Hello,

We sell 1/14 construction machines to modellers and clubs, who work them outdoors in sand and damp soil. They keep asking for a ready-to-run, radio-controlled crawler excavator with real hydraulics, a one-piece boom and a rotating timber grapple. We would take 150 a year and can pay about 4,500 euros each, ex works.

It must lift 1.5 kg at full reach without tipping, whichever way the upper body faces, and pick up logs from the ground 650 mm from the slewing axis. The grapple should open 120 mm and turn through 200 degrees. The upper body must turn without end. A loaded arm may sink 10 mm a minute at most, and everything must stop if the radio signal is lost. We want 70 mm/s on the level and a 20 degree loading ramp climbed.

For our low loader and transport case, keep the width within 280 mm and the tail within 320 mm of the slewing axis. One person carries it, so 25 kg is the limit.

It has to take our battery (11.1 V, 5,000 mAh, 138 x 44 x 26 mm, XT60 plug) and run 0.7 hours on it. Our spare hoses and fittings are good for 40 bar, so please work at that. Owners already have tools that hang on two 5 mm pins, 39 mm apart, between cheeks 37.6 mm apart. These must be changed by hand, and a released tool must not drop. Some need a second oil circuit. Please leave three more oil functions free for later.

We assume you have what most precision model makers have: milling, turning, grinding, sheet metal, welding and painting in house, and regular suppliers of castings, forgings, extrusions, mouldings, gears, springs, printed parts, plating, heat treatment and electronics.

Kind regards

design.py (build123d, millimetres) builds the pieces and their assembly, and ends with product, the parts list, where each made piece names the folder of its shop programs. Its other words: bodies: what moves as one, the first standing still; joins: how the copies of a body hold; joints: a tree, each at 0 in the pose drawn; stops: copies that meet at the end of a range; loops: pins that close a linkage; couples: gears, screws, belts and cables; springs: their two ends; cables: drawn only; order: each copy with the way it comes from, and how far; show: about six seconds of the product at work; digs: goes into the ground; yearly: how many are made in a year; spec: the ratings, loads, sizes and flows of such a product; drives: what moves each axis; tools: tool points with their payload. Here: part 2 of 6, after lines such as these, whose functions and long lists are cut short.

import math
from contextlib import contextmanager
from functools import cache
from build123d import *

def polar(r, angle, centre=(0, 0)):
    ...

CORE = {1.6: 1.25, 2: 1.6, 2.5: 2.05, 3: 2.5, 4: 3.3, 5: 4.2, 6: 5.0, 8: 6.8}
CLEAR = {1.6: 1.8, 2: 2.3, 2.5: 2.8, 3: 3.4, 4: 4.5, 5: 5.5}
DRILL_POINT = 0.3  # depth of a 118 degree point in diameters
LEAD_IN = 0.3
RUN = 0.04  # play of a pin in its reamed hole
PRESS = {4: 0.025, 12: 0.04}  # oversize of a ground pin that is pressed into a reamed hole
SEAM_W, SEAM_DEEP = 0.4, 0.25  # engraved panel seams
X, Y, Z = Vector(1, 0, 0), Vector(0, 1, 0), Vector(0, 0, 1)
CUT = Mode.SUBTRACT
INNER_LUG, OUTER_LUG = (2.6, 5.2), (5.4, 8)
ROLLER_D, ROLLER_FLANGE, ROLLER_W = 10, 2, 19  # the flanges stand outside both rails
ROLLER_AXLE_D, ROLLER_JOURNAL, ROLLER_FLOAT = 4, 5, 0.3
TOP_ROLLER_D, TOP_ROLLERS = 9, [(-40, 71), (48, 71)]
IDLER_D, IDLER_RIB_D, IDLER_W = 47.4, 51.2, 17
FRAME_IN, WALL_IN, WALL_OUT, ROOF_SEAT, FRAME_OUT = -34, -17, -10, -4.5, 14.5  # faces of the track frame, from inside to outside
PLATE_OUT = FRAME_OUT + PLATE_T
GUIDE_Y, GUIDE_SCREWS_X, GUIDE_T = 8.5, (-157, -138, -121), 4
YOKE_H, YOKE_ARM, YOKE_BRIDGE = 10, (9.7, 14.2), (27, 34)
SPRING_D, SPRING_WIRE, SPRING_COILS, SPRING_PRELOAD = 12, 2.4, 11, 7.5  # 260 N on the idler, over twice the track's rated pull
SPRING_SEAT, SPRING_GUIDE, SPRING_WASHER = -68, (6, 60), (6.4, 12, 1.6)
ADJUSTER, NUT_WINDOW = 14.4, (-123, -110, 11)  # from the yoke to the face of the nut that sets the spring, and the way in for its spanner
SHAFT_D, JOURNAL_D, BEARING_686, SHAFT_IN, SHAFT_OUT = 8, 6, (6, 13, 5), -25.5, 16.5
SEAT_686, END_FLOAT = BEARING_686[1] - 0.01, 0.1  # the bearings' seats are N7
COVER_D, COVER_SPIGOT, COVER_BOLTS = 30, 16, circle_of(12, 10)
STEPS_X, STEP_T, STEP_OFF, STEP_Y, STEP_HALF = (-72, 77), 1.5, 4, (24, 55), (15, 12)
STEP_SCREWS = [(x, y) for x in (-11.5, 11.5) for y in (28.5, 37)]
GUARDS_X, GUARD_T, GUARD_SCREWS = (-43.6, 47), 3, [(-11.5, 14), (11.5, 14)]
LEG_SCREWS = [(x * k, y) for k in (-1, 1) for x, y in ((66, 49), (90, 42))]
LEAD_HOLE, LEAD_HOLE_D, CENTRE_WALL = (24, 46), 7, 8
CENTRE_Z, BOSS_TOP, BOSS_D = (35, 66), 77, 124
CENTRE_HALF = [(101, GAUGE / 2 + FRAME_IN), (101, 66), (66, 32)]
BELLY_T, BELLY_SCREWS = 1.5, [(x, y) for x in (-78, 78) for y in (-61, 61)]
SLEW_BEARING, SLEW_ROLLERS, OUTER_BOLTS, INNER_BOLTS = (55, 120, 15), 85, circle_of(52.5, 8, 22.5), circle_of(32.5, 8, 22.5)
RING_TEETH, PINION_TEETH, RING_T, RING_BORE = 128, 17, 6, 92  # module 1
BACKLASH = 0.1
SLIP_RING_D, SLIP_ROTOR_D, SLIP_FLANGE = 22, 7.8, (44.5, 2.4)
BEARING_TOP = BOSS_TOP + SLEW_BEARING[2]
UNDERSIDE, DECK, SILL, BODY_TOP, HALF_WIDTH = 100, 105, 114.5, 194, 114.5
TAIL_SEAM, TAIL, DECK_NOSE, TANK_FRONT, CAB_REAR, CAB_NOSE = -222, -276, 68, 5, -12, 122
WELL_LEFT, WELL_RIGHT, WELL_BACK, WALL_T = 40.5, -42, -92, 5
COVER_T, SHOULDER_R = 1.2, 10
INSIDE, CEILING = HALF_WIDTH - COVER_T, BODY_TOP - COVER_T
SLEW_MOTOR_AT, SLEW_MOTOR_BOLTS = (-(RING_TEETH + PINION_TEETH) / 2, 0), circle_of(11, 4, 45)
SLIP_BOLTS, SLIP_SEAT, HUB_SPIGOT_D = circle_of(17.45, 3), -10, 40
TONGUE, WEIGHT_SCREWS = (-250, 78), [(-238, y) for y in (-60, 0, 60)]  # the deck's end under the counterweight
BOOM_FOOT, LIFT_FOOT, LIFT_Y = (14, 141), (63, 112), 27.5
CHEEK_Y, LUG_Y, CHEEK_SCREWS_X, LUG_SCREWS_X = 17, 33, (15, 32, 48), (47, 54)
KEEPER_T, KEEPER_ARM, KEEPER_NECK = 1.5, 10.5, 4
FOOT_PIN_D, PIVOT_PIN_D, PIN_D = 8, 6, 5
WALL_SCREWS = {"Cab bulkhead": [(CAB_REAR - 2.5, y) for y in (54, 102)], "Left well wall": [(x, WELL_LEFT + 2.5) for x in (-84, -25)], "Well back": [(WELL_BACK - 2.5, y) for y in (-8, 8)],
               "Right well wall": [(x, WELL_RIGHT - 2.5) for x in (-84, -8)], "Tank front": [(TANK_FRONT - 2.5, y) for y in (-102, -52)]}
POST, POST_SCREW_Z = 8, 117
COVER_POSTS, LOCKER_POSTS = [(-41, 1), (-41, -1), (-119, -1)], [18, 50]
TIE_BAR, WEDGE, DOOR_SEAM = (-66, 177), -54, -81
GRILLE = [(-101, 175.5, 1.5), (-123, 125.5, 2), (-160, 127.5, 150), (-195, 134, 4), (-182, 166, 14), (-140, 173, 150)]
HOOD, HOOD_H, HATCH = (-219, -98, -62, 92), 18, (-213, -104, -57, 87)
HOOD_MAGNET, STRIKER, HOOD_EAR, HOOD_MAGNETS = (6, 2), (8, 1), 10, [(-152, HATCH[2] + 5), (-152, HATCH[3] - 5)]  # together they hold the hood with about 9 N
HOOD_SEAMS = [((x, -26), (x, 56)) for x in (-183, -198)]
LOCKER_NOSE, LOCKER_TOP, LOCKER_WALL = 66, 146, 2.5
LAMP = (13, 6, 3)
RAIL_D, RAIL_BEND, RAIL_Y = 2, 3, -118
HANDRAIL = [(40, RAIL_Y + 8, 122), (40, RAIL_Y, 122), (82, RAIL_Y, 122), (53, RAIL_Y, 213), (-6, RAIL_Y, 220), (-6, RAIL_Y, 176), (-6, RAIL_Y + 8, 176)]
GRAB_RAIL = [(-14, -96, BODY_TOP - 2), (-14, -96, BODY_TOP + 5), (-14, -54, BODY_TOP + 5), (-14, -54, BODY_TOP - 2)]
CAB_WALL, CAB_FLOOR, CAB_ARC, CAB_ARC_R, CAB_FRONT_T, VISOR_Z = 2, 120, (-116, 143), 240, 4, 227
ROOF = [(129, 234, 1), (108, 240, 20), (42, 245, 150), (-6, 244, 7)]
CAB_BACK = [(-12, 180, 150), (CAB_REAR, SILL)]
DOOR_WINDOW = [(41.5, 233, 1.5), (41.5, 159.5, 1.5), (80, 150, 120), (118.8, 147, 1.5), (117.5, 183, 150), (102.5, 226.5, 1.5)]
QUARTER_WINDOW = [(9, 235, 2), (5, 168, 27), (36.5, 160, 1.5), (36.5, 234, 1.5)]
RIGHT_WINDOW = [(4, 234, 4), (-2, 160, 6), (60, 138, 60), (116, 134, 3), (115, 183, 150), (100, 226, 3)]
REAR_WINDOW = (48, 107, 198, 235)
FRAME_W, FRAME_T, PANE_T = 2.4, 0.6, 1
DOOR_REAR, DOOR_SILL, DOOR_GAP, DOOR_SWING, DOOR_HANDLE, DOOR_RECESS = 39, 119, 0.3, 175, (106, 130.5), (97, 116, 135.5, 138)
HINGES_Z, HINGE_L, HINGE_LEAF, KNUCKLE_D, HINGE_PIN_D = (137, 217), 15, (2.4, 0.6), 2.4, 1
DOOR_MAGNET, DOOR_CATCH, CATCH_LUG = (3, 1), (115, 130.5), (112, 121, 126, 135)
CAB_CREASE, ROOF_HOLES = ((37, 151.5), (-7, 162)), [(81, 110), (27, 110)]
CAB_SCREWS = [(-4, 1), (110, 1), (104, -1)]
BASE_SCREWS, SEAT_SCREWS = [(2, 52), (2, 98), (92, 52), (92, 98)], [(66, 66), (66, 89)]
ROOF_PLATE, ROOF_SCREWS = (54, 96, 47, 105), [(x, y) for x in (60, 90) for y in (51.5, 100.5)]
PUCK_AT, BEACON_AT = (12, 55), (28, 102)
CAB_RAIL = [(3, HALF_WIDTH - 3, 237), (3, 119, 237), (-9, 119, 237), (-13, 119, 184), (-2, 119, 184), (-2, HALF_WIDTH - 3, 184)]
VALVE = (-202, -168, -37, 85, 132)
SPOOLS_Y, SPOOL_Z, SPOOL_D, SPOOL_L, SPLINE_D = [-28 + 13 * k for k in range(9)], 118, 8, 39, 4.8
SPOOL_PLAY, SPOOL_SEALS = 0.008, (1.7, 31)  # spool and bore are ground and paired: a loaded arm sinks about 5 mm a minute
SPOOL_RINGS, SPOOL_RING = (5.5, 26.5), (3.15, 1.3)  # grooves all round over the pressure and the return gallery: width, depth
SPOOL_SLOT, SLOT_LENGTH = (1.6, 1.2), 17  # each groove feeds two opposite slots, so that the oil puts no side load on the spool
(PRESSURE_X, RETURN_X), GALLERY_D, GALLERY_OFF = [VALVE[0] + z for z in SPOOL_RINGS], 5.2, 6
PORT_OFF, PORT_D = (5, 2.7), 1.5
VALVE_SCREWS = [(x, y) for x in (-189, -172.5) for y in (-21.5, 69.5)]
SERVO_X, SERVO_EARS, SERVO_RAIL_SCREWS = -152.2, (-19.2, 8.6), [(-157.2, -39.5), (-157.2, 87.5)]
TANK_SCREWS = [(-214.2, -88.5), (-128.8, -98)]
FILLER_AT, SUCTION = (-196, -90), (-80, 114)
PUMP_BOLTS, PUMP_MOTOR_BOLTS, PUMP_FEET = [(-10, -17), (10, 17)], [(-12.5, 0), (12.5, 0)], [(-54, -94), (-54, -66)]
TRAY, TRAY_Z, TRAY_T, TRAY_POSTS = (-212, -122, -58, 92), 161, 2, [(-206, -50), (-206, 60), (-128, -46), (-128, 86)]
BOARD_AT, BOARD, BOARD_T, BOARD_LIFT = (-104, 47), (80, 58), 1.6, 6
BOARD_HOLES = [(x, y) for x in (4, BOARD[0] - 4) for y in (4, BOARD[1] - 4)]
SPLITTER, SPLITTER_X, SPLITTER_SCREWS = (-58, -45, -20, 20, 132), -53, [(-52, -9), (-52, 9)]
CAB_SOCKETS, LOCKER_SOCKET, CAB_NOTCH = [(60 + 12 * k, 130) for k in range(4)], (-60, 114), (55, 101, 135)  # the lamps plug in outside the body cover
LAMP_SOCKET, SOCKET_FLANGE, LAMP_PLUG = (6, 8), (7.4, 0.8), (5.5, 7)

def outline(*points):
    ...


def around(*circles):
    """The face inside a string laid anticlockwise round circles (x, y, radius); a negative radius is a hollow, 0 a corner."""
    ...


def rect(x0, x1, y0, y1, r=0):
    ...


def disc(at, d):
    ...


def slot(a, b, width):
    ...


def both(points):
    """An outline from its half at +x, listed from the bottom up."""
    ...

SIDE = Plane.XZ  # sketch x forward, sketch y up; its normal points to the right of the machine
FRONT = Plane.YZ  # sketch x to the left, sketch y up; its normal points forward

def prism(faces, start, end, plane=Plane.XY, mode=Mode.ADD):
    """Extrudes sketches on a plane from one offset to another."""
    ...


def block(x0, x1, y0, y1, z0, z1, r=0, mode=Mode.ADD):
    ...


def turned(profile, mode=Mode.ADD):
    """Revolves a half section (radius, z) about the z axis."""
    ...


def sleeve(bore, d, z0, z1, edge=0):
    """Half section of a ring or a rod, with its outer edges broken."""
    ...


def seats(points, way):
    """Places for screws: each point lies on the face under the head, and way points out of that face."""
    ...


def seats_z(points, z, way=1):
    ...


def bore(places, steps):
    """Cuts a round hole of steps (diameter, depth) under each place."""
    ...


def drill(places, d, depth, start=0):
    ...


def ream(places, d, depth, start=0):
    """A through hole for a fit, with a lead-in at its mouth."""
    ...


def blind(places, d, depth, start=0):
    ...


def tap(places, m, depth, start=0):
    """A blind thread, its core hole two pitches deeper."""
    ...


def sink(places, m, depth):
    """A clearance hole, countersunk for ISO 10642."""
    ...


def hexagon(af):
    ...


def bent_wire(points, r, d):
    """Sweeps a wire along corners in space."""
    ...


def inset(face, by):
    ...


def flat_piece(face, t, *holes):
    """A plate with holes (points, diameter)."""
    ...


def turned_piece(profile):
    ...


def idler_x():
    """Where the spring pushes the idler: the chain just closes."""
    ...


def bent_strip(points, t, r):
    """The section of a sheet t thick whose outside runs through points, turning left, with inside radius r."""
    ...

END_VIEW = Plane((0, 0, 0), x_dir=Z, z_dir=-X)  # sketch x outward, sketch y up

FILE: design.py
def drive_cover_section():
    seat, spigot = SEAT_686 / 2, (COVER_SPIGOT - RUN) / 2
    return [(seat, -1.8), (spigot, -1.8), (spigot, 0), (COVER_D / 2, 0), (COVER_D / 2, 3.5), (COVER_D / 2 - 0.5, 4), (9.5, 4), (9.5, 6.7), (8.7, 7.5), (0, 7.5), (0, 6), (5, 6), (5, 5), (seat, 5)]


def make_drive_cover():
    with BuildPart() as cover:
        turned(drive_cover_section())
        drill(seats_z(COVER_BOLTS, 4), CLEAR[2], 4)
    return cover.part


def make_guide_rail():
    with BuildPart() as rail:
        block(GUIDE_SCREWS_X[0] - 8, GUIDE_SCREWS_X[-1] + 4, YOKE_H / 2 + 0.15 - GUIDE_Y, GUIDE_Y - YOKE_H / 2 - 0.15, 0, GUIDE_T, r=1)
        drill(seats_z([(x, 0) for x in GUIDE_SCREWS_X], GUIDE_T), 2, GUIDE_T)
    return rail.part


def make_idler():
    r, rib, half, seat = IDLER_D / 2, IDLER_RIB_D / 2, IDLER_W / 2, SEAT_686 / 2
    face = [(2, rib - 0.6), (2, r), (half - 0.5, r), (half, r - 0.5), (half, seat + LEAD_IN), (half - LEAD_IN, seat), (half - 5, seat), (half - 5, 5)]
    face = [(1.4, rib), *face]
    return turned_piece([(y, z) for z, y in face] + [(y, -z) for z, y in face[::-1]])


def make_idler_yoke():
    inner, outer = YOKE_ARM
    with BuildPart() as yoke:
        prism(outline((-6, -outer), (YOKE_BRIDGE[1], -outer), (YOKE_BRIDGE[1], outer), (-6, outer), (-6, inner), (YOKE_BRIDGE[0], inner, 3), (YOKE_BRIDGE[0], -inner, 3), (-6, -inner)), -YOKE_H / 2, YOKE_H / 2, Plane.XZ)
        ream(seats_z([(0, 0)], outer), JOURNAL_D - 0.02, 2 * outer)
        drill(seats([(YOKE_BRIDGE[1], 0, 0)], X), SPRING_GUIDE[0], YOKE_BRIDGE[1] - YOKE_BRIDGE[0])
    return yoke.part


def idler_spring_length():
    return round(SPRING_SEAT - idler_x() - YOKE_BRIDGE[1] - ADJUSTER - SPRING_WASHER[2], 2)


def make_idler_spring():
    return turned_piece(sleeve(SPRING_D - 2 * SPRING_WIRE, SPRING_D, 0, idler_spring_length()))


def make_tension_nut():
    with BuildPart() as nut:
        prism(hexagon(10), 0, 5.2)
        turned([(0, 5.2), (4.7, 5.2), (4, 7), (0, 7)])
        drill(seats_z([(0, 0)], 7), SPRING_GUIDE[0], 7)
    return nut.part


def roller(d):
    r, rim, half, rail = d / 2, d / 2 + ROLLER_FLANGE, ROLLER_W / 2, OUTER_LUG[1] + 0.3
    flange = [(r, rail), (rim, rail), (rim, half - LEAD_IN), (rim - LEAD_IN, half), ((ROLLER_JOURNAL + 0.1) / 2, half)]
    return turned_piece([*[(x, -z) for x, z in flange[::-1]], *flange])


def make_bottom_roller():
    return roller(ROLLER_D)


def make_top_roller():
    return roller(TOP_ROLLER_D)


def roller_axle(head_d, *end):
    """Its tail is pressed into the track frame as far as the shoulder, which sets the roller's end float."""
    tail, journal, head = (ROLLER_AXLE_D + PRESS[ROLLER_AXLE_D]) / 2, ROLLER_JOURNAL / 2, ROLLER_W / 2 + ROLLER_FLOAT
    return turned_piece([(0, WALL_IN), (tail - LEAD_IN, WALL_IN), (tail, WALL_IN + 0.8), (tail, WALL_OUT), (journal, WALL_OUT), (journal, head), (head_d / 2, head), *end])


def make_roller_axle():
    r, collar, tip = ROLLER_AXLE_D / 2, FRAME_OUT - 0.1, PLATE_OUT + 1.5
    return roller_axle(7, (3.5, collar), (r, collar), (r, tip - 1), (r - 0.5, tip), (0, tip))


def make_top_roller_axle():
    top = ROLLER_W / 2 + ROLLER_FLOAT + 1.5
    return roller_axle(7.8, (3.9, top - LEAD_IN), (3.9 - LEAD_IN, top), (0, top))


def make_step():
    (low, high), (wide, narrow) = STEP_Y, STEP_HALF
    with BuildPart() as step:
        prism(outline(*both([(wide, low, 2), (wide, 41), (narrow, high - 5)])), 0, STEP_T)
        prism(bent_strip([(STEP_T, high - 5), (STEP_T, high), (STEP_T - 9, high)], STEP_T, STEP_T), -narrow, narrow, END_VIEW)
        block(-8, 8, 30, 46, 0, STEP_T, r=1, mode=CUT)
        drill(seats_z(STEP_SCREWS, STEP_T), CLEAR[2], STEP_T)
    return step.part


def make_step_foot():
    holes = [(0, y) for _, y in STEP_SCREWS[:2]]
    with BuildPart() as foot:
        prism(slot(*holes, 6.4), 0, STEP_OFF)
        drill(seats_z(holes, STEP_OFF), CLEAR[2], STEP_OFF)
    return foot.part


def make_track_guard():
    with BuildPart() as guard:
        prism(outline(*both([(11, 4.5), (15.5, 8), (15.5, 18, 1), (7.5, 18, 1), (7.5, 9, 1.5)])), 0, GUARD_T)
        drill(seats_z(GUARD_SCREWS, GUARD_T), CLEAR[2], GUARD_T)
    return guard.part


# ================================================================ Centre frame and slewing ring
def centre_plan(half):
    return outline(*both([*[(p[0], -p[1], *p[2:]) for p in half], *half[::-1]]))


def make_centre_frame():
    low, high = CENTRE_Z
    edge = CENTRE_HALF[0][1]
    with BuildPart() as frame:
        prism(centre_plan([*CENTRE_HALF[:2], (*CENTRE_HALF[2], 10)]), low, high)
        prism(disc((0, 0), BOSS_D), high, BOSS_TOP + 1.5)
        bore(seats_z([(0, 0)], BOSS_TOP + 1.5), [(SLEW_BEARING[1] + 0.1, 0), (SLEW_BEARING[1] + 0.1, 1.5), (SLEW_ROLLERS + 7, 1.5), (SLEW_ROLLERS + 7, 4.5)])
        block(-55, 55, CENTRE_WALL - edge, edge - CENTRE_WALL, low, high - 4, r=9, mode=CUT)
        tap(seats_z(OUTER_BOLTS, BOSS_TOP), 5, 10.5)
        drill(seats_z([(0, 0)], BOSS_TOP - 3), SLIP_ROTOR_D + 0.1, BOSS_TOP - high + 1)
        for side in (-1, 1):
            tap(seats([(x, side * edge, z) for x, z in LEG_SCREWS], Y * side), 4, 10)
            drill(seats([(LEAD_HOLE[0], side * edge, LEAD_HOLE[1])], Y * side), LEAD_HOLE_D, CENTRE_WALL)
        tap(seats_z(BELLY_SCREWS, low, -1), 3, 6)
    return frame.part


def make_belly_plate():
    with BuildPart() as plate:
        prism(centre_plan([(96, CENTRE_HALF[0][1] - 1, 2), (63, 33, 10)]), 0, BELLY_T)
        drill(seats_z(BELLY_SCREWS, BELLY_T), CLEAR[3], BELLY_T)
    return plate.part


def slew_ring_race():
    return SLEW_ROLLERS / 2, 4.2, SLEW_BEARING[2] / 2


def make_slew_bearing_outer_ring():
    (p, h, c), (_, d, wide) = slew_ring_race(), SLEW_BEARING
    with BuildPart() as ring:
        turned([(p + 0.25, 0), (d / 2 - 0.7, 0), (d / 2, 0.7), (d / 2, wide - 0.7), (d / 2 - 0.7, wide), (p + 0.25, wide), (p + 0.25, c + h), (p + 0.25 + h, c), (p + 0.25, c - h)])
        bore(seats_z(OUTER_BOLTS, wide), [(9.5, 0), (9.5, 5.4), (CLEAR[5], 5.4), (CLEAR[5], wide)])
    return ring.part


def make_slew_bearing_inner_ring():
    (p, h, c), (d, _, wide) = slew_ring_race(), SLEW_BEARING
    with BuildPart() as ring:
        turned([(d / 2, 0), (p - 0.25, 0), (p - 0.25, c - h), (p, c - h), (p + h, c), (p, c + h), (p - 0.25, c + h), (p - 0.25, wide), (d / 2, wide)])
        drill(seats_z(INNER_BOLTS, wide), 5, wide)
    return ring.part


def spur_outline(teeth):
    """Involute teeth of module 1 and 20 degrees; a tooth lies on the x axis."""
    pitch, pressure = teeth / 2, math.radians(20)
    base, root, tip = pitch * math.cos(pressure), pitch - 1.25, pitch + 1

    def half(r):
        a = math.acos(min(base / r, 1))
        return math.degrees((math.pi / 2 - BACKLASH) / teeth + math.tan(pressure) - pressure - math.tan(a) + a)

    edges, start = [], max(base, root)
    for k in range(teeth):
        at, radii = 360 * k / teeth, (start, (start + tip) / 2, tip)
        for sign in (-1, 1):
            edges.append(Edge.make_three_point_arc(*(polar(r, at + sign * half(r)) for r in radii)))
            if start > root:
                edges.append(Edge.make_line(polar(root, at + sign * half(start)), polar(start, at + sign * half(start))))
        edges.append(Edge.make_line(polar(tip, at - half(tip)), polar(tip, at + half(tip))))
        edges.append(Edge.make_line(polar(root, at + half(start)), polar(root, at + 360 / teeth - half(start))))
    return Face(Wire(edges))


def make_ring_gear():
    with BuildPart() as gear:
        prism(spur_outline(RING_TEETH), 0, RING_T)
        drill(seats_z([(0, 0)], RING_T), RING_BORE, RING_T)
        sink(seats_z(OUTER_BOLTS, RING_T), 5, RING_T)
    return gear.part


# ================================================================ Deck and slew drive
def slew_hub_section():
    high = UNDERSIDE - BEARING_TOP
    return [(SLIP_RING_D / 2 + 0.1, SLIP_SEAT), (23, SLIP_SEAT), (23, -3), (SLEW_BEARING[0] / 2 - 0.52, -3), (SLEW_BEARING[0] / 2 - 0.02, -2.5), (SLEW_BEARING[0] / 2 - 0.02, 0), (39, 0), (39, high), (HUB_SPIGOT_D / 2 - 0.1, high),
            (HUB_SPIGOT_D / 2 - 0.1, high + 1.5), (HUB_SPIGOT_D / 2 - 0.6, high + 2), (SLIP_RING_D / 2 + 0.1, high + 2)]


def make_slew_hub():
    high = UNDERSIDE - BEARING_TOP
    with BuildPart() as hub:
        turned(slew_hub_section())
        drill(seats_z(INNER_BOLTS, high), CLEAR[5], high)
        tap(seats_z(SLIP_BOLTS, SLIP_SEAT, -1), 5, 9)
    return hub.part


def make_slip_ring_stator():
    with BuildPart() as stator:
        r, bore_r, (flange, t) = SLIP_RING_D / 2, SLIP_ROTOR_D / 2 + 0.03, SLIP_FLANGE
        turned([(bore_r, -6), (r, -6), (r, -t), (flange / 2, -t), (flange / 2, 0), (r, 0), (r, 24), (0, 24), (0, 4), (bore_r, 4)])
        drill(seats_z(SLIP_BOLTS, 0), CLEAR[5], t)
    return stator.part


def make_slip_ring_rotor():
    return turned_piece(sleeve(0, SLIP_ROTOR_D, -16, 3.95, LEAD_IN))


def make_slew_motor():
    with BuildPart() as motor:
        turned([(0, -71), (12.8, -71), (13.8, -70), (13.8, -33), (14, -33), (14, 0), (8, 0), (8, 2), (3.02, 2), (3.02, -6), (0, -6)])
        drill(seats_z(SLEW_MOTOR_BOLTS, 0), 3, 5)
    return motor.part


def make_slew_motor_shaft():
    with BuildPart() as shaft:
        turned(sleeve(0, 6, -5.9, 16, LEAD_IN))
        block(-3, 3, 2.5, 3, 4, 16, mode=CUT)
    return shaft.part


PINION_Z = (5.5, 12, 17)  # below the motor's face: teeth from, teeth to, hub to


def make_slew_pinion():
    with BuildPart() as pinion:
        prism(spur_outline(PINION_TEETH), *PINION_Z[:2])
        prism(disc((0, 0), 13), *PINION_Z[1:])
        ream(seats_z([(0, 0)], PINION_Z[0], -1), 6, PINION_Z[2] - PINION_Z[0])
        drill(seats([(0, 6.5, 14.4)], Y), 3, 4.5)
    return pinion.part


def post_at(x, side, inner=INSIDE):
    return (x, side * (inner - POST / 2))


def deck_screws():
    """Countersunk M3 from below."""
    cheeks = [(x, k * (y + WALL_T / 2)) for k in (-1, 1) for xs, y in ((CHEEK_SCREWS_X, CHEEK_Y), (LUG_SCREWS_X, LUG_Y)) for x in xs]
    posts = [post_at(*p) for p in COVER_POSTS] + [post_at(x, -1, HALF_WIDTH - LOCKER_WALL) for x in LOCKER_POSTS]
    motor = [(SLEW_MOTOR_AT[0] + x, y) for x, y in SLEW_MOTOR_BOLTS]
    return [*cheeks, *posts, *motor, *sum(WALL_SCREWS.values(), []), *VALVE_SCREWS, *SERVO_RAIL_SCREWS, *TANK_SCREWS, *PUMP_FEET, *SPLITTER_SCREWS]


def board_holes():
    return [(BOARD_AT[0] + x, BOARD_AT[1] + y) for x, y in BOARD_HOLES]


def make_deck():
    edge, locker, t = INSIDE - 0.1, HALF_WIDTH - LOCKER_WALL - 0.3, DECK - UNDERSIDE
    with BuildPart() as deck:
        prism(outline((TONGUE[0], -TONGUE[1], 7), (TAIL_SEAM + 0.5, -TONGUE[1]), (TAIL_SEAM + 0.5, -edge), (TANK_FRONT, -edge), (TANK_FRONT, -locker), (LOCKER_NOSE - 3, -locker, 3), (LOCKER_NOSE - 3, WELL_RIGHT + 0.3),
                      (DECK_NOSE, WELL_RIGHT + 0.3), (DECK_NOSE, WELL_LEFT), (100, WELL_LEFT), (100, 106, 5), (CAB_REAR - 0.2, 106), (CAB_REAR - 0.2, edge), (TAIL_SEAM + 0.5, edge), (TAIL_SEAM + 0.5, TONGUE[1]),
                      (TONGUE[0], TONGUE[1], 7)), UNDERSIDE, DECK)
        drill(seats_z([(0, 0)], DECK), HUB_SPIGOT_D + 0.1, t)
        ream(seats_z([SLEW_MOTOR_AT], DECK), 16, t)
        drill(seats_z(INNER_BOLTS, DECK), CLEAR[5], t)
        sink(seats_z(deck_screws(), UNDERSIDE, -1), 3, t)
        sink(seats_z(WEIGHT_SCREWS, UNDERSIDE, -1), 4, t)
        drill(seats_z([*BASE_SCREWS, *board_holes(), *TRAY_POSTS], DECK), 3, t)
    return deck.part


def counterweight_pocket():
    with BuildPart() as pocket:
        extrude(FRONT.offset(TAIL_SEAM - 0.3) * rect(-102, 102, 119, 184, 12), 33, dir=-X, taper=5)
        fillet(pocket.faces().sort_by(Axis.X)[0].edges(), 6)
    return pocket.part


def counterweight_casting():
    front = TAIL_SEAM - 0.3
    with BuildPart() as casting:
        prism(outline((front, HALF_WIDTH), (-264, HALF_WIDTH - 1.5, 17), (TAIL - 2, 0, 480), (-264, 1.5 - HALF_WIDTH, 17), (front, -HALF_WIDTH)), UNDERSIDE - 5, BODY_TOP + 5)
        prism(outline((front, UNDERSIDE), (front, BODY_TOP), (TAIL - 4, BODY_TOP - 4), (TAIL - 4, UNDERSIDE + 1.5)), -120, 120, SIDE, Mode.INTERSECT)
        for level, r in ((-1, SHOULDER_R + COVER_T), (0, 5)):
            face = casting.faces().filter_by(lambda f: abs(f.normal_at().Z) > 0.9).sort_by(Axis.Z)[level]
            fillet([e for e in face.edges() if e.center().X < front - 1], r)
        add(counterweight_pocket(), mode=CUT)
    return casting.part


def make_counterweight():
    with BuildPart() as weight:
        add(counterweight_casting())
        block(TONGUE[0] - 0.5, TAIL_SEAM + 20, -TONGUE[1] - 0.5, TONGUE[1] + 0.5, UNDERSIDE - 1, DECK, r=6.5, mode=CUT)
        tap(seats_z(WEIGHT_SCREWS, DECK, -1), 4, 8.2)
    return weight.part


def wall_plate(face, plane, start, screws):
    """An upright plate that stands on the deck, tapped for screws from below."""
    prism(face, start, start + WALL_T, plane)
    tap(seats_z(screws, DECK, -1), 3, 6)


def keeper_screw(pin, toward):
    return polar(KEEPER_ARM, toward, pin)


FOOT_KEEPER, LIFT_KEEPER = 240, 159  # degrees from each pin to its keeper's screw


def make_boom_cheek():
    with BuildPart() as cheek:
        wall_plate(around((-11, DECK, 0), (*LIFT_FOOT, 7), (48, 127, -8), (*BOOM_FOOT, 11), (-4, 124, 7)), SIDE, -WALL_T / 2, [(x, 0) for x in CHEEK_SCREWS_X])
        ream(seats([(BOOM_FOOT[0], WALL_T / 2, BOOM_FOOT[1])], Y), FOOT_PIN_D, WALL_T)
        ream(seats([(LIFT_FOOT[0], WALL_T / 2, LIFT_FOOT[1])], Y), PIN_D, WALL_T)
        x, z = keeper_screw(BOOM_FOOT, FOOT_KEEPER)
        drill(seats([(x, WALL_T / 2, z)], Y), 2, WALL_T)
    return cheek.part


def make_cylinder_lug():
    with BuildPart() as lug:
        prism(around((43, DECK, 0), (*LIFT_FOOT, 7), (46, 116, 3)), -WALL_T / 2, WALL_T / 2, SIDE)
        tap(seats_z([(x, 0) for x in LUG_SCREWS_X], DECK, -1), 3, 4)
        ream(seats([(LIFT_FOOT[0], WALL_T / 2, LIFT_FOOT[1])], Y), PIN_D, WALL_T)
        x, z = keeper_screw(LIFT_FOOT, LIFT_KEEPER)
        drill(seats([(x, WALL_T / 2, z)], Y), 2, WALL_T)
    return lug.part


# ================================================================ Housings
def make_cab_bulkhead():
    with BuildPart() as wall:
        wall_plate(outline((WELL_LEFT, DECK), (INSIDE, DECK), (INSIDE, 181), (102, 181), (102, CEILING), (WELL_LEFT, CEILING)), FRONT, CAB_REAR - WALL_T, WALL_SCREWS["Cab bulkhead"])
        prism([disc(p, LAMP_SOCKET[0]) for p in CAB_SOCKETS], CAB_REAR - WALL_T, CAB_REAR, FRONT, CUT)
        tap(seats([(CAB_REAR - WALL_T / 2, INSIDE, TIE_BAR[1])], Y), 2, 5.5)
    return wall.part


def make_left_well_wall():
    with BuildPart() as wall:
        wall_plate(rect(WELL_BACK, CAB_REAR - WALL_T, DECK, CEILING), SIDE, -WELL_LEFT - WALL_T, WALL_SCREWS["Left well wall"])
        sink(seats([(TIE_BAR[0], WELL_LEFT, TIE_BAR[1])], -Y), 2, WALL_T)
        prism(rect(-72, -36, 111, 127, 4), -WELL_LEFT - WALL_T, -WELL_LEFT, SIDE, CUT)
    return wall.part

def make_right_well_wall():
    with BuildPart() as wall:
        wall_plate(rect(WELL_BACK, TANK_FRONT - WALL_T, DECK, CEILING), SIDE, -WELL_RIGHT, WALL_SCREWS["Right well wall"])
        prism([slot((x, 119), (x, 139), 5) for x in range(-42, -8, 10)], -WELL_RIGHT, WALL_T - WELL_RIGHT, SIDE, CUT)  # air for the pump motor
    return wall.part


def make_well_back():
    with BuildPart() as wall:
        wall_plate(rect(WELL_RIGHT - WALL_T, WELL_LEFT + WALL_T, DECK, CEILING), FRONT, WELL_BACK - WALL_T, WALL_SCREWS["Well back"])
        prism([rect(15, 40, 109, 186, 4), rect(-41, -15, 109, 186, 4)], WELL_BACK - WALL_T, WELL_BACK, FRONT, CUT)
    return wall.part


TANK_FRONT_SCREWS_Z = (POST_SCREW_Z, 168)


def make_tank_front():
    with BuildPart() as wall:
        wall_plate(outline((-INSIDE, DECK), (WELL_RIGHT, DECK), (WELL_RIGHT, CEILING), (-INSIDE, CEILING, SHOULDER_R)), FRONT, TANK_FRONT - WALL_T, WALL_SCREWS["Tank front"])
        tap(seats([(TANK_FRONT - WALL_T / 2, -INSIDE, z) for z in TANK_FRONT_SCREWS_Z], -Y), 2, 5.5)
        prism(disc(LOCKER_SOCKET, LAMP_SOCKET[0]), TANK_FRONT - WALL_T, TANK_FRONT, FRONT, CUT)
    return wall.part


def make_sill_post():
    with BuildPart() as post:
        block(-POST / 2, POST / 2, -POST / 2, POST / 2, DECK, POST_SCREW_Z + 4)
        tap(seats_z([(0, 0)], DECK, -1), 3, 6)
        drill(seats([(0, POST / 2, POST_SCREW_Z)], Y), 2, POST)
    return post.part


def make_tie_bar():
    length = INSIDE - WELL_LEFT - WALL_T
    with BuildPart() as bar:
        turned(sleeve(0, 6, 0, length, LEAD_IN))
        tap([*seats_z([(0, 0)], 0, -1), *seats_z([(0, 0)], length)], 2, 5.5)
    return bar.part


def shoulder_wedge(grow=0):
    """What the cover leaves open behind the cab: a wedge that winds down round the left shoulder."""
    centre = (INSIDE - SHOULDER_R, CEILING - SHOULDER_R)
    rows = [(WEDGE - grow, 86), (-46, 56), (-36, 33), (-24, 15), (CAB_REAR + 1, 2)]
    return Solid.make_loft([FRONT.offset(x) * Wire.make_polygon([(*polar(5, a - 4 * grow, centre), 0), (*polar(30, a - 4 * grow, centre), 0), (*polar(30, 90, centre), 0), (*polar(5, 90, centre), 0)]) for x, a in rows], ruled=True)


def cover_screws():
    left = [(CAB_REAR - WALL_T / 2, TIE_BAR[1]), TIE_BAR] + [(x, POST_SCREW_Z) for x, side in COVER_POSTS if side > 0]
    right = [(TANK_FRONT - WALL_T / 2, z) for z in TANK_FRONT_SCREWS_Z] + [(x, POST_SCREW_Z) for x, side in COVER_POSTS if side < 0]
    return seats([(x, HALF_WIDTH, z) for x, z in left], Y) + seats([(x, -HALF_WIDTH, z) for x, z in right], -Y)


COVER_SEAMS = [((TAIL_SEAM + 1, SILL), (CAB_REAR - 1, SILL)), ((DOOR_SEAM, SILL), (DOOR_SEAM, 182))]  # the side doors are seams: the whole cover lifts off


def hood_ears(grow=0):
    """The cover's two tongues in the hatch, which carry the steel discs for the hood's magnets."""
    half = HOOD_EAR / 2 + grow
    return [rect(x - half, x + half, y - half - 4 * (y < 0), y + half + 4 * (y > 0), 3) for x, y in HOOD_MAGNETS]


def make_body_cover():
    with BuildPart() as cover:
        prism(bent_strip([(HALF_WIDTH, UNDERSIDE), (HALF_WIDTH, BODY_TOP), (-HALF_WIDTH, BODY_TOP), (-HALF_WIDTH, UNDERSIDE)], COVER_T, SHOULDER_R), TAIL_SEAM + 0.5, TANK_FRONT, FRONT)
        block(WELL_BACK, 20, WELL_RIGHT, WELL_LEFT, CEILING - 1, BODY_TOP, r=1, mode=CUT)
        block(CAB_REAR - 0.2, 20, 0, HALF_WIDTH, UNDERSIDE, BODY_TOP, mode=CUT)
        add(shoulder_wedge(), mode=CUT)
        block(*HATCH, CEILING, BODY_TOP, r=4, mode=CUT)
        prism(hood_ears(), CEILING, BODY_TOP)
        for side in (-1, 1):
            prism(outline(*GRILLE), side * INSIDE, side * HALF_WIDTH, SIDE, CUT)
            for a, b in COVER_SEAMS:
                prism(slot(a, b, SEAM_W), side * (HALF_WIDTH - SEAM_DEEP), side * HALF_WIDTH, SIDE, CUT)
        drill(cover_screws(), CLEAR[2], COVER_T)
        drill(seats([(HANDRAIL[-1][0], -HALF_WIDTH, HANDRAIL[-1][2])], -Y), RAIL_D + 0.1, COVER_T)
        drill(seats_z([GRAB_RAIL[0], GRAB_RAIL[-1]], BODY_TOP), RAIL_D + 0.1, COVER_T)
        drill(seats_z([FILLER_AT], BODY_TOP), 13, COVER_T)
    return cover.part


def make_shoulder_cap():
    with BuildPart() as cap:
        prism(outline((INSIDE, 181.2), (INSIDE, CEILING, SHOULDER_R), (102.2, CEILING), (102.2, 181.2)), WEDGE - 2, CAB_REAR - 0.2, FRONT)
    return cap.part


def make_grille():
    opening = outline(*GRILLE)
    slats = [Pos(-147, 150) * Rot(0, 0, 35) * rect(2.8 * k - 0.65, 2.8 * k + 0.65, *run) for k in range(-20, 21) for run in ((-60, -13.6), (-12.4, 12.4), (13.6, 60))]
    with BuildPart() as grille:
        prism(outline((-96, 179, 2), (-121, 122, 2), (-201, 128, 2), (-185, 174, 2)), 0, 0.6)
        prism([f for f in opening.intersect(Compound(slats)).faces() if f.area > 4], 0, 0.6, mode=CUT)
    return grille.part


def make_door_latch():
    return flat_piece(rect(-4.5, 4.5, -3.3, 3.3, 0.8), 0.8)


def make_hood():
    x0, x1, y0, y1 = HOOD
    top, wall = BODY_TOP + HOOD_H, 2
    with BuildPart() as hood:
        for grow, low, mode in ((0, BODY_TOP, Mode.ADD), (wall, BODY_TOP - 1, CUT)):
            rows = [(low, 0, 0), (top - 6, 1.5, 4), (top - 2, 3.5, 8), (top, 7.5, 15)]
            loft([Plane.XY.offset(z - grow * (k > 1)) * rect(x0 + grow + rear, x1 - grow - off, y0 + grow + off, y1 - grow - off, 5) for k, (z, off, rear) in enumerate(rows)], ruled=True, mode=mode)
        prism(rect(x0, x1, y0, y1, 5), BODY_TOP, BODY_TOP + 1.5)
        block(HATCH[0] + 0.3, HATCH[1] - 0.3, HATCH[2] + 0.3, HATCH[3] - 0.3, BODY_TOP - 3, BODY_TOP, r=4)  # lip in the hatch
        block(HATCH[0] + 2, HATCH[1] - 2, HATCH[2] + 2, HATCH[3] - 2, BODY_TOP - 3, BODY_TOP + 1.5, r=3, mode=CUT)
        prism(hood_ears(0.5), BODY_TOP - 3, BODY_TOP, mode=CUT)
        prism([disc(p, STRIKER[0] + 4) for p in HOOD_MAGNETS], BODY_TOP, BODY_TOP + STRIKER[1] + HOOD_MAGNET[1] + 1.4)
        bore(seats_z(HOOD_MAGNETS, BODY_TOP, -1), [(STRIKER[0] + 1, 0), (STRIKER[0] + 1, STRIKER[1] + 0.2), (HOOD_MAGNET[0] + 0.2, STRIKER[1] + 0.2), (HOOD_MAGNET[0] + 0.2, STRIKER[1] + HOOD_MAGNET[1])])
        prism([slot(a, b, 0.8) for a, b in HOOD_SEAMS], top - 0.5, top, mode=CUT)
        for side, y in ((-1, y1), (1, y0)):
            panels = [x1 - 7 - 26.5 * k for k in range(4)]
            prism([outline((x - 22, BODY_TOP + 3.5, 1), (x, BODY_TOP + 3.5, 1), (x - 1, top - 6, 2), (x - 19, top - 6, 2)) for x in panels], -y - side * 1.7, -y + side, SIDE, CUT)
            prism([rect(x - 3.9 - 2.6 * k, x - 2.7 - 2.6 * k, BODY_TOP + 4.5, top - 7) for x in panels for k in range(6)], -y - side * 5, -y, SIDE, CUT)
            prism([rect(x - 2, x + 2, BODY_TOP, BODY_TOP + 2) for x in (x0 + 12, x1 - 42)], -y - side * 2, -y + side * 7, SIDE)  # catches
    return hood.part


def make_magnet(d, high):
    return turned_piece(sleeve(0, d, 0, high, 0.15))


LOCKER_DOOR, LOCKER_LAMP, LOCKER_STEP = (-106, -47.5, 118, 141), (-76, 104), (-102, -64, 108.5)


def make_locker():
    w = LOCKER_WALL
    with BuildPart() as locker:
        prism(outline((TANK_FRONT + 0.2, UNDERSIDE), (LOCKER_NOSE, UNDERSIDE), (LOCKER_NOSE, LOCKER_TOP, 5), (20, LOCKER_TOP + 2, 14), (TANK_FRONT + 0.2, LOCKER_TOP + 16)), -WELL_RIGHT, HALF_WIDTH, SIDE)
        prism(outline((-HALF_WIDTH, UNDERSIDE), (WELL_RIGHT, UNDERSIDE), (WELL_RIGHT, 170), (-109, 170), (-109, LOCKER_TOP + 1), (-HALF_WIDTH, LOCKER_TOP - 1, 5)), 0, 70, FRONT, Mode.INTERSECT)
        prism(outline((0, -HALF_WIDTH), (LOCKER_NOSE, -HALF_WIDTH, 4), (LOCKER_NOSE, 0), (0, 0)), UNDERSIDE, 170, mode=Mode.INTERSECT)
        block(0, LOCKER_NOSE - w - 2, w - HALF_WIDTH, WELL_RIGHT - w, UNDERSIDE, LOCKER_TOP - 5, mode=CUT)
        block(0, LOCKER_NOSE - 2.7, w - HALF_WIDTH, 0, UNDERSIDE, DECK, r=2, mode=CUT)
        prism(rect(*LOCKER_DOOR, 2), LOCKER_NOSE - 0.6, LOCKER_NOSE, FRONT, CUT)
        prism(lamp_pocket(LOCKER_LAMP), LOCKER_NOSE - 1.5, LOCKER_NOSE, FRONT, CUT)
        drill(seats([(LOCKER_NOSE, LOCKER_LAMP[0], LOCKER_LAMP[1] + 2)], X), 2, 6)
        prism(rect(LOCKER_STEP[0] - 0.1, LOCKER_STEP[1] + 0.1, LOCKER_STEP[2] - 0.1, LOCKER_STEP[2] + 1.1), LOCKER_NOSE - 2, LOCKER_NOSE, FRONT, CUT)
        drill(seats([(x, -HALF_WIDTH, POST_SCREW_Z) for x in LOCKER_POSTS], -Y), CLEAR[2], w)
        drill(seats([(HANDRAIL[0][0], -HALF_WIDTH, HANDRAIL[0][2])], -Y), RAIL_D + 0.1, w)
    return locker.part


def make_locker_door():
    with BuildPart() as door:
        prism(inset(rect(*LOCKER_DOOR, 2), 0.2), 0, 1)
        prism(rect(-78.5, -75, 120, 123.5), 0, 1, mode=CUT)
    return door.part


def make_locker_step():
    with BuildPart() as step:
        prism(outline((-2, LOCKER_STEP[0]), (2, LOCKER_STEP[0]), (9, LOCKER_STEP[0] + 6, 1), (9, LOCKER_STEP[1] - 6, 1), (2, LOCKER_STEP[1]), (-2, LOCKER_STEP[1])), 0, 1)
        prism([slot((2, y), (6.8, y), 1.8) for y in [LOCKER_STEP[0] + 7 + 4 * k for k in range(7)]], 0, 1, mode=CUT)
    return step.part


def wire_piece(points):
    with BuildPart() as rail:
        bent_wire(points, RAIL_BEND, RAIL_D)
    return rail.part


def make_handrail():
    return wire_piece(HANDRAIL)


KNEE_RAIL = [(78, RAIL_Y - RAIL_D + 0.03, 141), (4, RAIL_Y - RAIL_D + 0.03, 151), (-7, RAIL_Y - RAIL_D + 0.03, 190)]


def make_knee_rail():
    return wire_piece(KNEE_RAIL)


def make_grab_rail():
    return wire_piece(GRAB_RAIL)


def make_cab_rail():
    return wire_piece(CAB_RAIL)


def lamp_pocket(at, play=0.1):
    return rect(at[0] - LAMP[0] / 2 - play, at[0] + LAMP[0] / 2 + play, at[1] - LAMP[1] / 2 - play, at[1] + LAMP[1] / 2 + play, 2)


def make_led_lamp():
    with BuildPart() as lamp:
        prism(lamp_pocket((0, 0), 0), 0, LAMP[2])
        fillet(lamp.faces().sort_by(Axis.Z)[-1].edges(), 1)
    return lamp.part


# ================================================================ Cab
CAB_MID = (WELL_LEFT + HALF_WIDTH) / 2
CAB_LAMP, VISOR_LAMPS = (CAB_MID, 106.5), (WELL_LEFT + 9.5, HALF_WIDTH - 9.5)
VISOR_FACE = Plane((124, 0, VISOR_Z), x_dir=Y, z_dir=(7, 0, -5))


def cab_screws():
    return [seats([(x, HALF_WIDTH if side > 0 else WELL_LEFT, POST_SCREW_Z)], Y * side)[0] for x, side in CAB_SCREWS]


def make_cab_base():
    gap = CAB_WALL + 0.2
    with BuildPart() as base:
        prism(outline((CAB_REAR, WELL_LEFT), (CAB_NOSE, WELL_LEFT, 3), (CAB_NOSE, HALF_WIDTH, 3), (CAB_REAR, HALF_WIDTH)), UNDERSIDE, SILL)
        block(CAB_REAR + gap + 0.1, 115, WELL_LEFT + gap, HALF_WIDTH - gap, SILL, CAB_FLOOR, r=2)
        block(-30, 100.3, 20, 106.3, UNDERSIDE, DECK, r=4.5, mode=CUT)
        prism(lamp_pocket(CAB_LAMP), CAB_NOSE - 2, CAB_NOSE, FRONT, CUT)
        drill(seats([(CAB_NOSE - 2, CAB_LAMP[0], CAB_LAMP[1] + 1)], X), 2.2, 11)
        blind(seats_z([(109, CAB_MID)], CAB_FLOOR), 4.5, 14.5)
        sink(seats_z(BASE_SCREWS, CAB_FLOOR), 3, CAB_FLOOR - DECK)
        tap(seats_z(SEAT_SCREWS, CAB_FLOOR), 2, 5)
        tap(cab_screws(), 2, 4.5, gap)
    return base.part


def on_cab_arc(z, back=0):
    r = CAB_ARC_R - back
    return (CAB_ARC[0] + math.sqrt(r * r - (z - CAB_ARC[1]) ** 2), z)


def cab_band(outer, inner, low, high):
    """The side view of a sheet that follows the cab's curved front, from outer to inner behind it."""
    a, b = ([on_cab_arc(z, back) for z in (low, (low + high) / 2, high)] for back in (outer, inner))
    return Face(Wire([Edge.make_three_point_arc(*a), Edge.make_line(a[2], b[2]), Edge.make_three_point_arc(*b), Edge.make_line(b[0], a[0])]))


def roof_z(x):
    (xa, za, _), (xb, zb, _) = ROOF[1:3] if x > ROOF[2][0] else ROOF[2:4]
    return za + (zb - za) * (x - xa) / (xb - xa)


def on_roof(x, y):
    return Plane((x, y, roof_z(x)), x_dir=(1, 0, roof_z(x + 1) - roof_z(x)), z_dir=(roof_z(x) - roof_z(x + 1), 0, 1)).location


def rear_wall():
    return Plane((CAB_BACK[0][0], 0, CAB_BACK[0][1]), x_dir=-Y, z_dir=(CAB_BACK[0][1] - ROOF[3][1], 0, ROOF[3][0] - CAB_BACK[0][0]))


def rear_window():
    y0, y1, z0, z1 = REAR_WINDOW
    return rect(-y1, -y0, z0 - CAB_BACK[0][1], z1 - CAB_BACK[0][1], 4)


def doorway(gap=0):
    """The door's side view, run out past the cab's front."""
    (xa, za, _), (xb, zb, _) = DOOR_WINDOW[0], DOOR_WINDOW[-1]
    top = lambda x: (x, za + 1.1 - gap + (zb - za) * (x - xa) / (xb - xa))
    return outline((DOOR_REAR - DOOR_GAP / 2 + gap, DOOR_SILL + gap), (125, DOOR_SILL + gap), (125, 200), top(107), top(DOOR_REAR - DOOR_GAP / 2 + gap))


def make_cab_shell():
    w, left, right = CAB_WALL, -HALF_WIDTH, -WELL_LEFT
    with BuildPart() as cab:
        prism(outline((124, SILL), (124, VISOR_Z), *ROOF, *CAB_BACK), left, right, SIDE)
        prism(outline((WELL_LEFT, SILL), (HALF_WIDTH, SILL), (HALF_WIDTH, 240, 6), (HALF_WIDTH - 9, 245.2, 10), (WELL_LEFT + 9, 245.2, 10), (WELL_LEFT, 240, 6)), -20, 140, FRONT, Mode.INTERSECT)
        prism(cab_band(-30, CAB_FRONT_T, SILL - 1, VISOR_Z), left, right, SIDE, CUT)
        prism(outline((CAB_REAR + w, SILL), (122, SILL), (122, VISOR_Z), (104, VISOR_Z), (104, 236), (42, 240.5), (-4, 239.5, 5), (CAB_REAR + w, 180)), left + w, right - w, SIDE, CUT)
        prism(outline((WELL_LEFT + 17.5, VISOR_Z), (HALF_WIDTH - 17.5, VISOR_Z), (HALF_WIDTH - 22, 232.5), (WELL_LEFT + 22, 232.5)), 110, 135, FRONT, CUT)
        prism([lamp_pocket((y, 4.2)) for y in VISOR_LAMPS], -2, 1, VISOR_FACE, CUT)
        drill(seats([(126, y, 231) for y in VISOR_LAMPS], X), 2, 23)
        prism([doorway(), inset(outline(*QUARTER_WINDOW), 1)], left, left + w, SIDE, CUT)
        prism(inset(outline(*RIGHT_WINDOW), 1), right - w, right, SIDE, CUT)
        prism(rear_window(), -3, 0, rear_wall(), CUT)
        prism(inset(rear_window(), -1.5), -PANE_T, 0, rear_wall(), CUT)
        prism(slot(*CAB_CREASE, 0.8), left, left + 0.5, SIDE, CUT)
        prism([slot((x, z + (27 - x) * 0.2), (27, z), 1.6) for x, z in ((-5, 148), (-3, 142), (0, 136), (3, 130), (7, 124))], left, left + 0.8, SIDE, CUT)  # louvres
        drill(cab_screws(), CLEAR[2], w)
        prism(rect(*CAB_NOTCH[:2], SILL - 3, CAB_NOTCH[2], 2), CAB_REAR, CAB_REAR + w, FRONT, CUT)
        drill(seats([(p[0], HALF_WIDTH, p[2]) for p in (CAB_RAIL[0], CAB_RAIL[-1])], Y), RAIL_D + 0.1, 3.5)
        for place in ROOF_SCREWS:
            prism(disc((0, 0), 5.5), -7.5, -2.5, Plane(on_roof(*place)))
        drill([on_roof(*p) for p in ROOF_SCREWS], 1.7, 7.5)
        drill([on_roof(*PUCK_AT), on_roof(*BEACON_AT)], 3.1, 6)
        drill([on_roof(*p) for p in ROOF_HOLES], 1.6, 3.5)
    return cab.part


def catch_seat(side):
    return seats([(DOOR_CATCH[0], HALF_WIDTH - CAB_WALL, DOOR_CATCH[1])], Y * side)


def make_cab_door():
    left, inner = -HALF_WIDTH, CAB_WALL - HALF_WIDTH
    with BuildPart() as door:
        prism(doorway(DOOR_GAP), left, inner, SIDE)
        prism([cab_band(-30, CAB_FRONT_T + DOOR_GAP, SILL, VISOR_Z + 5)], left, inner, SIDE, CUT)
        prism(inset(outline(*DOOR_WINDOW), 1), left, inner, SIDE, CUT)
        prism(outline((73, 230), (81, 174), (84.5, 174), (76.5, 229.6)), left + PANE_T + 0.1, inner + 0.4, SIDE)  # post of the sliding window
        prism(outline((41, 176.5), (118, 166), (117.8, 169), (41, 179.5)), left + PANE_T + 0.1, inner + 0.4, SIDE)
        prism(rect(*DOOR_RECESS, 1), left, left + 0.5, SIDE, CUT)
        drill(catch_seat(-1), DOOR_MAGNET[0] + 0.2, DOOR_MAGNET[1])
    return door.part


def make_cab_front():
    with BuildPart() as front:
        prism(cab_band(0, CAB_FRONT_T, SILL, VISOR_Z), -HALF_WIDTH, -WELL_LEFT, SIDE)
        fillet([e for e in front.edges().filter_by(GeomType.CIRCLE) if e.radius > CAB_ARC_R - 1], 2.5)
        prism([rect(WELL_LEFT + 7, HALF_WIDTH - 7, *z, 3) for z in ((122, 156.5), (160, VISOR_Z - 3))], 100, 130, FRONT, CUT)
        prism(cab_band(1.5, CAB_FRONT_T + 1, 120, VISOR_Z - 1.5), 5 - HALF_WIDTH, -5 - WELL_LEFT, SIDE, CUT)
        prism(rect(*CATCH_LUG, 1), CAB_WALL - HALF_WIDTH, 4.9 - HALF_WIDTH, SIDE)
        drill(catch_seat(1), DOOR_MAGNET[0] + 0.2, DOOR_MAGNET[1])
        for z in (123.5, 158.2):  # rivets of the lower pane
            with Locations([(on_cab_arc(z, 0.2)[0], y, z) for y in (WELL_LEFT + 5.6, HALF_WIDTH - 5.6)]):
                Sphere(1)
    return front.part


WINDSCREEN = (120.4, VISOR_Z - 2, 5.2)  # from, to, margin


def make_windscreen():
    low, high, margin = WINDSCREEN
    a, b = (math.degrees(math.asin((z - CAB_ARC[1]) / (CAB_ARC_R - 2))) for z in (low, high))
    with BuildPart() as glass:
        revolve(Plane((CAB_ARC[0], 0, CAB_ARC[1]), x_dir=(math.cos(math.radians(a)), 0, math.sin(math.radians(a))), z_dir=(-math.sin(math.radians(a)), 0, math.cos(math.radians(a))))
                * rect(CAB_ARC_R - 1.5 - PANE_T, CAB_ARC_R - 1.5, WELL_LEFT + margin, HALF_WIDTH - margin), Axis((CAB_ARC[0], 0, CAB_ARC[1]), -Y), b - a)
    return glass.part


def make_wiper():  # arms and blade are one fixed piece
    with BuildPart() as wiper:
        for face in (slot((75, 224.5), (89, 188), 1.5), slot((81, 224.5), (93, 188), 1.5), slot((89, 188), (93, 188), 3), slot((93.5, 158), (93.5, 208), 1.5), slot((74, 225), (82, 225), 2.6)):
            prism(face, 100, 130, FRONT)
        prism(cab_band(-1.4, 1.5, 150, VISOR_Z), -HALF_WIDTH, -WELL_LEFT, SIDE, Mode.INTERSECT)
        prism([cab_band(0, 3, *z) for z in ((150, 160.4), (VISOR_Z - 4.5, VISOR_Z + 1))], -HALF_WIDTH, -WELL_LEFT, SIDE, CUT)  # over the frame's bars
    return wiper.part


def window_frame(window, *bars):
    with BuildPart() as frame:
        prism(outline(*window), 0, FRAME_T)
        prism(inset(outline(*window), FRAME_W), 0, FRAME_T, mode=CUT)
        for a, b in bars:
            prism(slot(a, b, 1.8), 0, FRAME_T)
    return frame.part


def make_door_frame():
    return window_frame(DOOR_WINDOW, ((43, 180), (116.3, 170)))


def make_quarter_frame():
    return window_frame(QUARTER_WINDOW)


def make_right_frame():
    return window_frame(RIGHT_WINDOW)


def make_door_pane():
    return flat_piece(inset(outline(*DOOR_WINDOW), 1.2), PANE_T)


def make_quarter_pane():
    return flat_piece(inset(outline(*QUARTER_WINDOW), 1.2), PANE_T)


def make_right_pane():
    return flat_piece(inset(outline(*RIGHT_WINDOW), 1.2), PANE_T)


def make_rear_pane():
    return flat_piece(inset(rear_window(), -1.3), PANE_T)


def hinge_leaf(side, *knuckles):
    """One half of a hinge about the z axis; it lies on the face at -y."""
    (wide, t), r = HINGE_LEAF, KNUCKLE_D / 2
    block(*sorted((side * (r + 0.1), side * wide)), -r, t - r, -HINGE_L / 2, HINGE_L / 2)
    for start, end in knuckles:
        prism(disc((0, 0), KNUCKLE_D), start, end)
        block(*sorted((side * 0.3, side * wide)), -r, t - r, start, end)


def make_door_hinge():
    with BuildPart() as hinge:
        hinge_leaf(-1, (-HINGE_L / 2, -HINGE_L / 6), (HINGE_L / 6, HINGE_L / 2))
        prism(disc((0, 0), HINGE_PIN_D), -HINGE_L / 2, HINGE_L / 2)
    return hinge.part


def make_door_hinge_leaf():
    with BuildPart() as leaf:
        hinge_leaf(1, (0.05 - HINGE_L / 6, HINGE_L / 6 - 0.05))
        drill(seats_z([(0, 0)], HINGE_L / 2), HINGE_PIN_D + 0.05, HINGE_L)
    return leaf.part


def make_door_handle():
    with BuildPart() as handle:
        prism(slot((-6, 0), (6, 0), 4.4), 0, 0.8)
        prism(slot((-4.5, 0), (4.5, 0), 1.8), 0.8, 2)
    return handle.part


def make_roof_plate():
    x0, x1, y0, y1 = ROOF_PLATE
    run = (on_roof(*ROOF_SCREWS[2]).position - on_roof(*ROOF_SCREWS[0]).position).length
    rear, front, mid = x0 - ROOF_SCREWS[0][0], x1 - ROOF_SCREWS[0][0], (y0 + y1) / 2
    tab = [(rear, mid + 5), (rear - 3, mid + 5, 1), (rear - 3, mid - 5, 1), (rear, mid - 5)]
    return flat_piece(outline((rear, y0, 2), (front, y0, 2), (front, y1, 2), (rear, y1, 2), *tab), 0.8, ([(x, y) for x in (0, run) for _, y in ROOF_SCREWS[:2]], 2.4))


def make_antenna():
    with BuildPart() as puck:
        turned([(0, -4), (1.5, -4), (1.5, 0), (4.5, 0), (4.5, 1.5), (3.5, 1.5), (3.5, 7), (0, 7)])
        prism(disc((5, -4.5), 2.4), 0, 7)
        block(-8, 8, -8.5, 8.5, 7, 15, r=4)
        fillet(puck.faces().sort_by(Axis.Z)[-1].edges(), 2)
    return puck.part


def make_beacon_foot():
    with BuildPart() as foot:
        turned([(0.8, -4), (1.5, -4), (1.5, 0), (5.4, 0), (5.4, 3.5), (0.8, 3.5)])
        prism(outline((-12, 0), (-4, 0), (-4, 3.5), (-5.6, 3.5), (-5.6, 13), (-6.8, 13)), -1, 1, FRONT)  # stay
    return foot.part


def make_beacon():
    with BuildPart() as beacon:
        turned([(0, 0), (5, 0), (5, 12, 3.5), (0, 12)])
        turned(sleeve(8, 10.6, 5.5, 6.1))  # the ribs of its guard
        for plane in (SIDE, FRONT):
            prism(outline(*both([(5.3, 0), (5.3, 12.3, 3.8)])), -0.3, 0.3, plane)
    return beacon.part


def make_seat():  # seat, consoles, levers and pedals are one piece
    z = CAB_FLOOR
    with BuildPart() as seat:
        block(14, 104, CAB_MID - 20, CAB_MID + 20, z, z + 1.5, r=3)
        block(22, 54, CAB_MID - 13, CAB_MID + 13, z, z + 24, r=3)
        prism(outline((20, z + 22, 3), (62, z + 23, 4), (62, z + 33, 5), (27, z + 31, 4), (21, z + 78, 5), (11, z + 76, 4)), -CAB_MID - 16, 16 - CAB_MID, SIDE)
        prism(outline((11, z + 74), (18, z + 74), (18, z + 92, 3), (10, z + 92, 3)), -CAB_MID - 9, 9 - CAB_MID, SIDE)
        for side in (-1, 1):
            y = CAB_MID + side * 21.5
            prism(outline((22, z + 22, 2), (66, z + 22, 4), (72, z + 38, 3), (22, z + 42, 3)), -y - 6, -y + 6, SIDE)
            add(Solid.revolve(Plane.XZ * outline((0, 0), (3, 0), (1.1, 5), (1.1, 9), (2, 10), (2, 16, 1.5), (0, 16)), 360, Axis.Z).moved(Pos(64, y, z + 37)))
            prism(outline((88, z), (102, z), (102, z + 8)), -CAB_MID - side * 6 - 4, -CAB_MID - side * 6 + 4, SIDE)
            prism(disc((99, CAB_MID + side * 6), 1.8), z, z + 44)
            prism(disc((99, CAB_MID + side * 6), 3.4), z + 44, z + 49)
        drill(seats_z(SEAT_SCREWS, z + 1.5), CLEAR[2], 1.5)
    return seat.part


# ================================================================ Oil supply and valves
def valve_ports():
    """Two service ports a spool."""
    return [((PRESSURE_X + RETURN_X) / 2 + k * PORT_OFF[0], y + k * PORT_OFF[1]) for y in SPOOLS_Y for k in (-1, 1)]


def gallery_ends():
    """Pressure below and return above, at the right end and at the left."""
    return [seats([(x, y, SPOOL_Z + k * GALLERY_OFF)], Y * way)[0] for y, way in ((VALVE[2], -1), (VALVE[3], 1)) for x, k in ((PRESSURE_X, -1), (RETURN_X, 1))]


def hose_port(places, d, depth, blind_end=True):
    """An M5 port and the passage under it."""
    bore(places, [(5, 0), (5, 4), (CORE[5], 4), (CORE[5], 5.4), (d, 5.4 + DRILL_POINT * (CORE[5] - d)), (d, depth), *[(0, depth + DRILL_POINT * d)] * blind_end])


def valve_block(bores):
    x0, x1, y0, y1, top = VALVE
    with BuildPart() as valve:
        block(x0, x1, y0, y1, DECK, top)
        for x, way in ((x0, -X), (x1, X)):
            ream(seats([(x, y, SPOOL_Z) for y in SPOOLS_Y], way), bores, (x1 - x0) / 2)
        bore(gallery_ends(), [(6, 0), (6, 4), (GALLERY_D, 4), (GALLERY_D, (y1 - y0) / 2)])  # M6 x 0.75
        hose_port(seats_z(valve_ports(), top), PORT_D, top - SPOOL_Z, False)
        tap(seats_z(VALVE_SCREWS, DECK, -1), 3, 5.8)
    return valve.part


def make_valve_block():
    return valve_block(SPOOL_D)


def spool_section():
    r, root = (SPOOL_D - SPOOL_PLAY) / 2, 3.15
    first, last = (groove(r, r - root, z, 1.3) for z in SPOOL_SEALS)
    grooves = [*first, *[p for z in SPOOL_RINGS for p in groove(r, SPOOL_RING[1], z, SPOOL_RING[0])], *last]
    socket = [(SPLINE_D / 2, SPOOL_L), (SPLINE_D / 2, SPOOL_L - 3.5), (2.3, SPOOL_L - 3.5), (2.3, SPOOL_L - 4.5), (0, SPOOL_L - 4.5 - DRILL_POINT * 4.6)]  # for the servo's 25-tooth spline
    return [(0, 0), (r - LEAD_IN, 0), (r, LEAD_IN), *grooves, (r, SPOOL_L), *socket]


def spool_screw(r):
    return seats([(r, 0, SPOOL_L - 1.7)], X)


def spool_slots():
    """Each slot's direction from the axis, and the middles of its two ends."""
    (pressure, back), run = SPOOL_RINGS, SLOT_LENGTH - SPOOL_SLOT[0] / 2
    return [(way, pressure, pressure + run) for way in (X, -X)] + [(way, back - run, back) for way in (Y, -Y)]


def make_valve_spool():
    wide, deep = SPOOL_SLOT
    with BuildPart() as spool:
        turned(spool_section())
        for way, start, end in spool_slots():  # turned by 45 degrees, they join pressure and return to the service ports
            prism(slot((start, 0), (end, 0), wide), SPOOL_D / 2 - deep, SPOOL_D / 2, Plane((0, 0, 0), x_dir=Z, z_dir=way), CUT)
        drill(spool_screw(SPOOL_D / 2), 2, 2.5)
    return spool.part


def make_servo():
    with BuildPart() as case:
        block(-16.7, 6.1, -6.1, 6.1, -15.9, 6.8, r=1)
        block(-21.45, 10.85, -6.1, 6.1, 0, 2.5, r=1)
        prism([disc((0, 0), 11.6), disc((-5.8, 0), 5.6)], 6.8, 10.8)
        drill(seats_z([(x, 0) for x in SERVO_EARS], 2.5), 2.1, 2.5)
        drill(seats_z([(0, 0)], 10.8), SPLINE_D + 0.02, 4)
    return case.part


def make_servo_output():
    return turned_piece(sleeve(0, SPLINE_D - 0.03, 6.85, 13.8, 0.2))


def servo_screws():
    return [(y, SPOOL_Z - x) for y in SPOOLS_Y for x in SERVO_EARS]


def make_servo_rail():
    face = SERVO_X - 2.5
    with BuildPart() as rail:
        wall_plate(outline((-43, DECK), (91, DECK), (91, 142, 2), (-43, 142, 2)), FRONT, face - WALL_T, SERVO_RAIL_SCREWS)
        prism(rect(SPOOLS_Y[0] - 6.4, SPOOLS_Y[-1] + 6.4, SPOOL_Z - 6.3, SPOOL_Z + 17), face - WALL_T, face, FRONT, CUT)
        drill(seats([(face, *p) for p in servo_screws()], X), 2, WALL_T)
    return rail.part
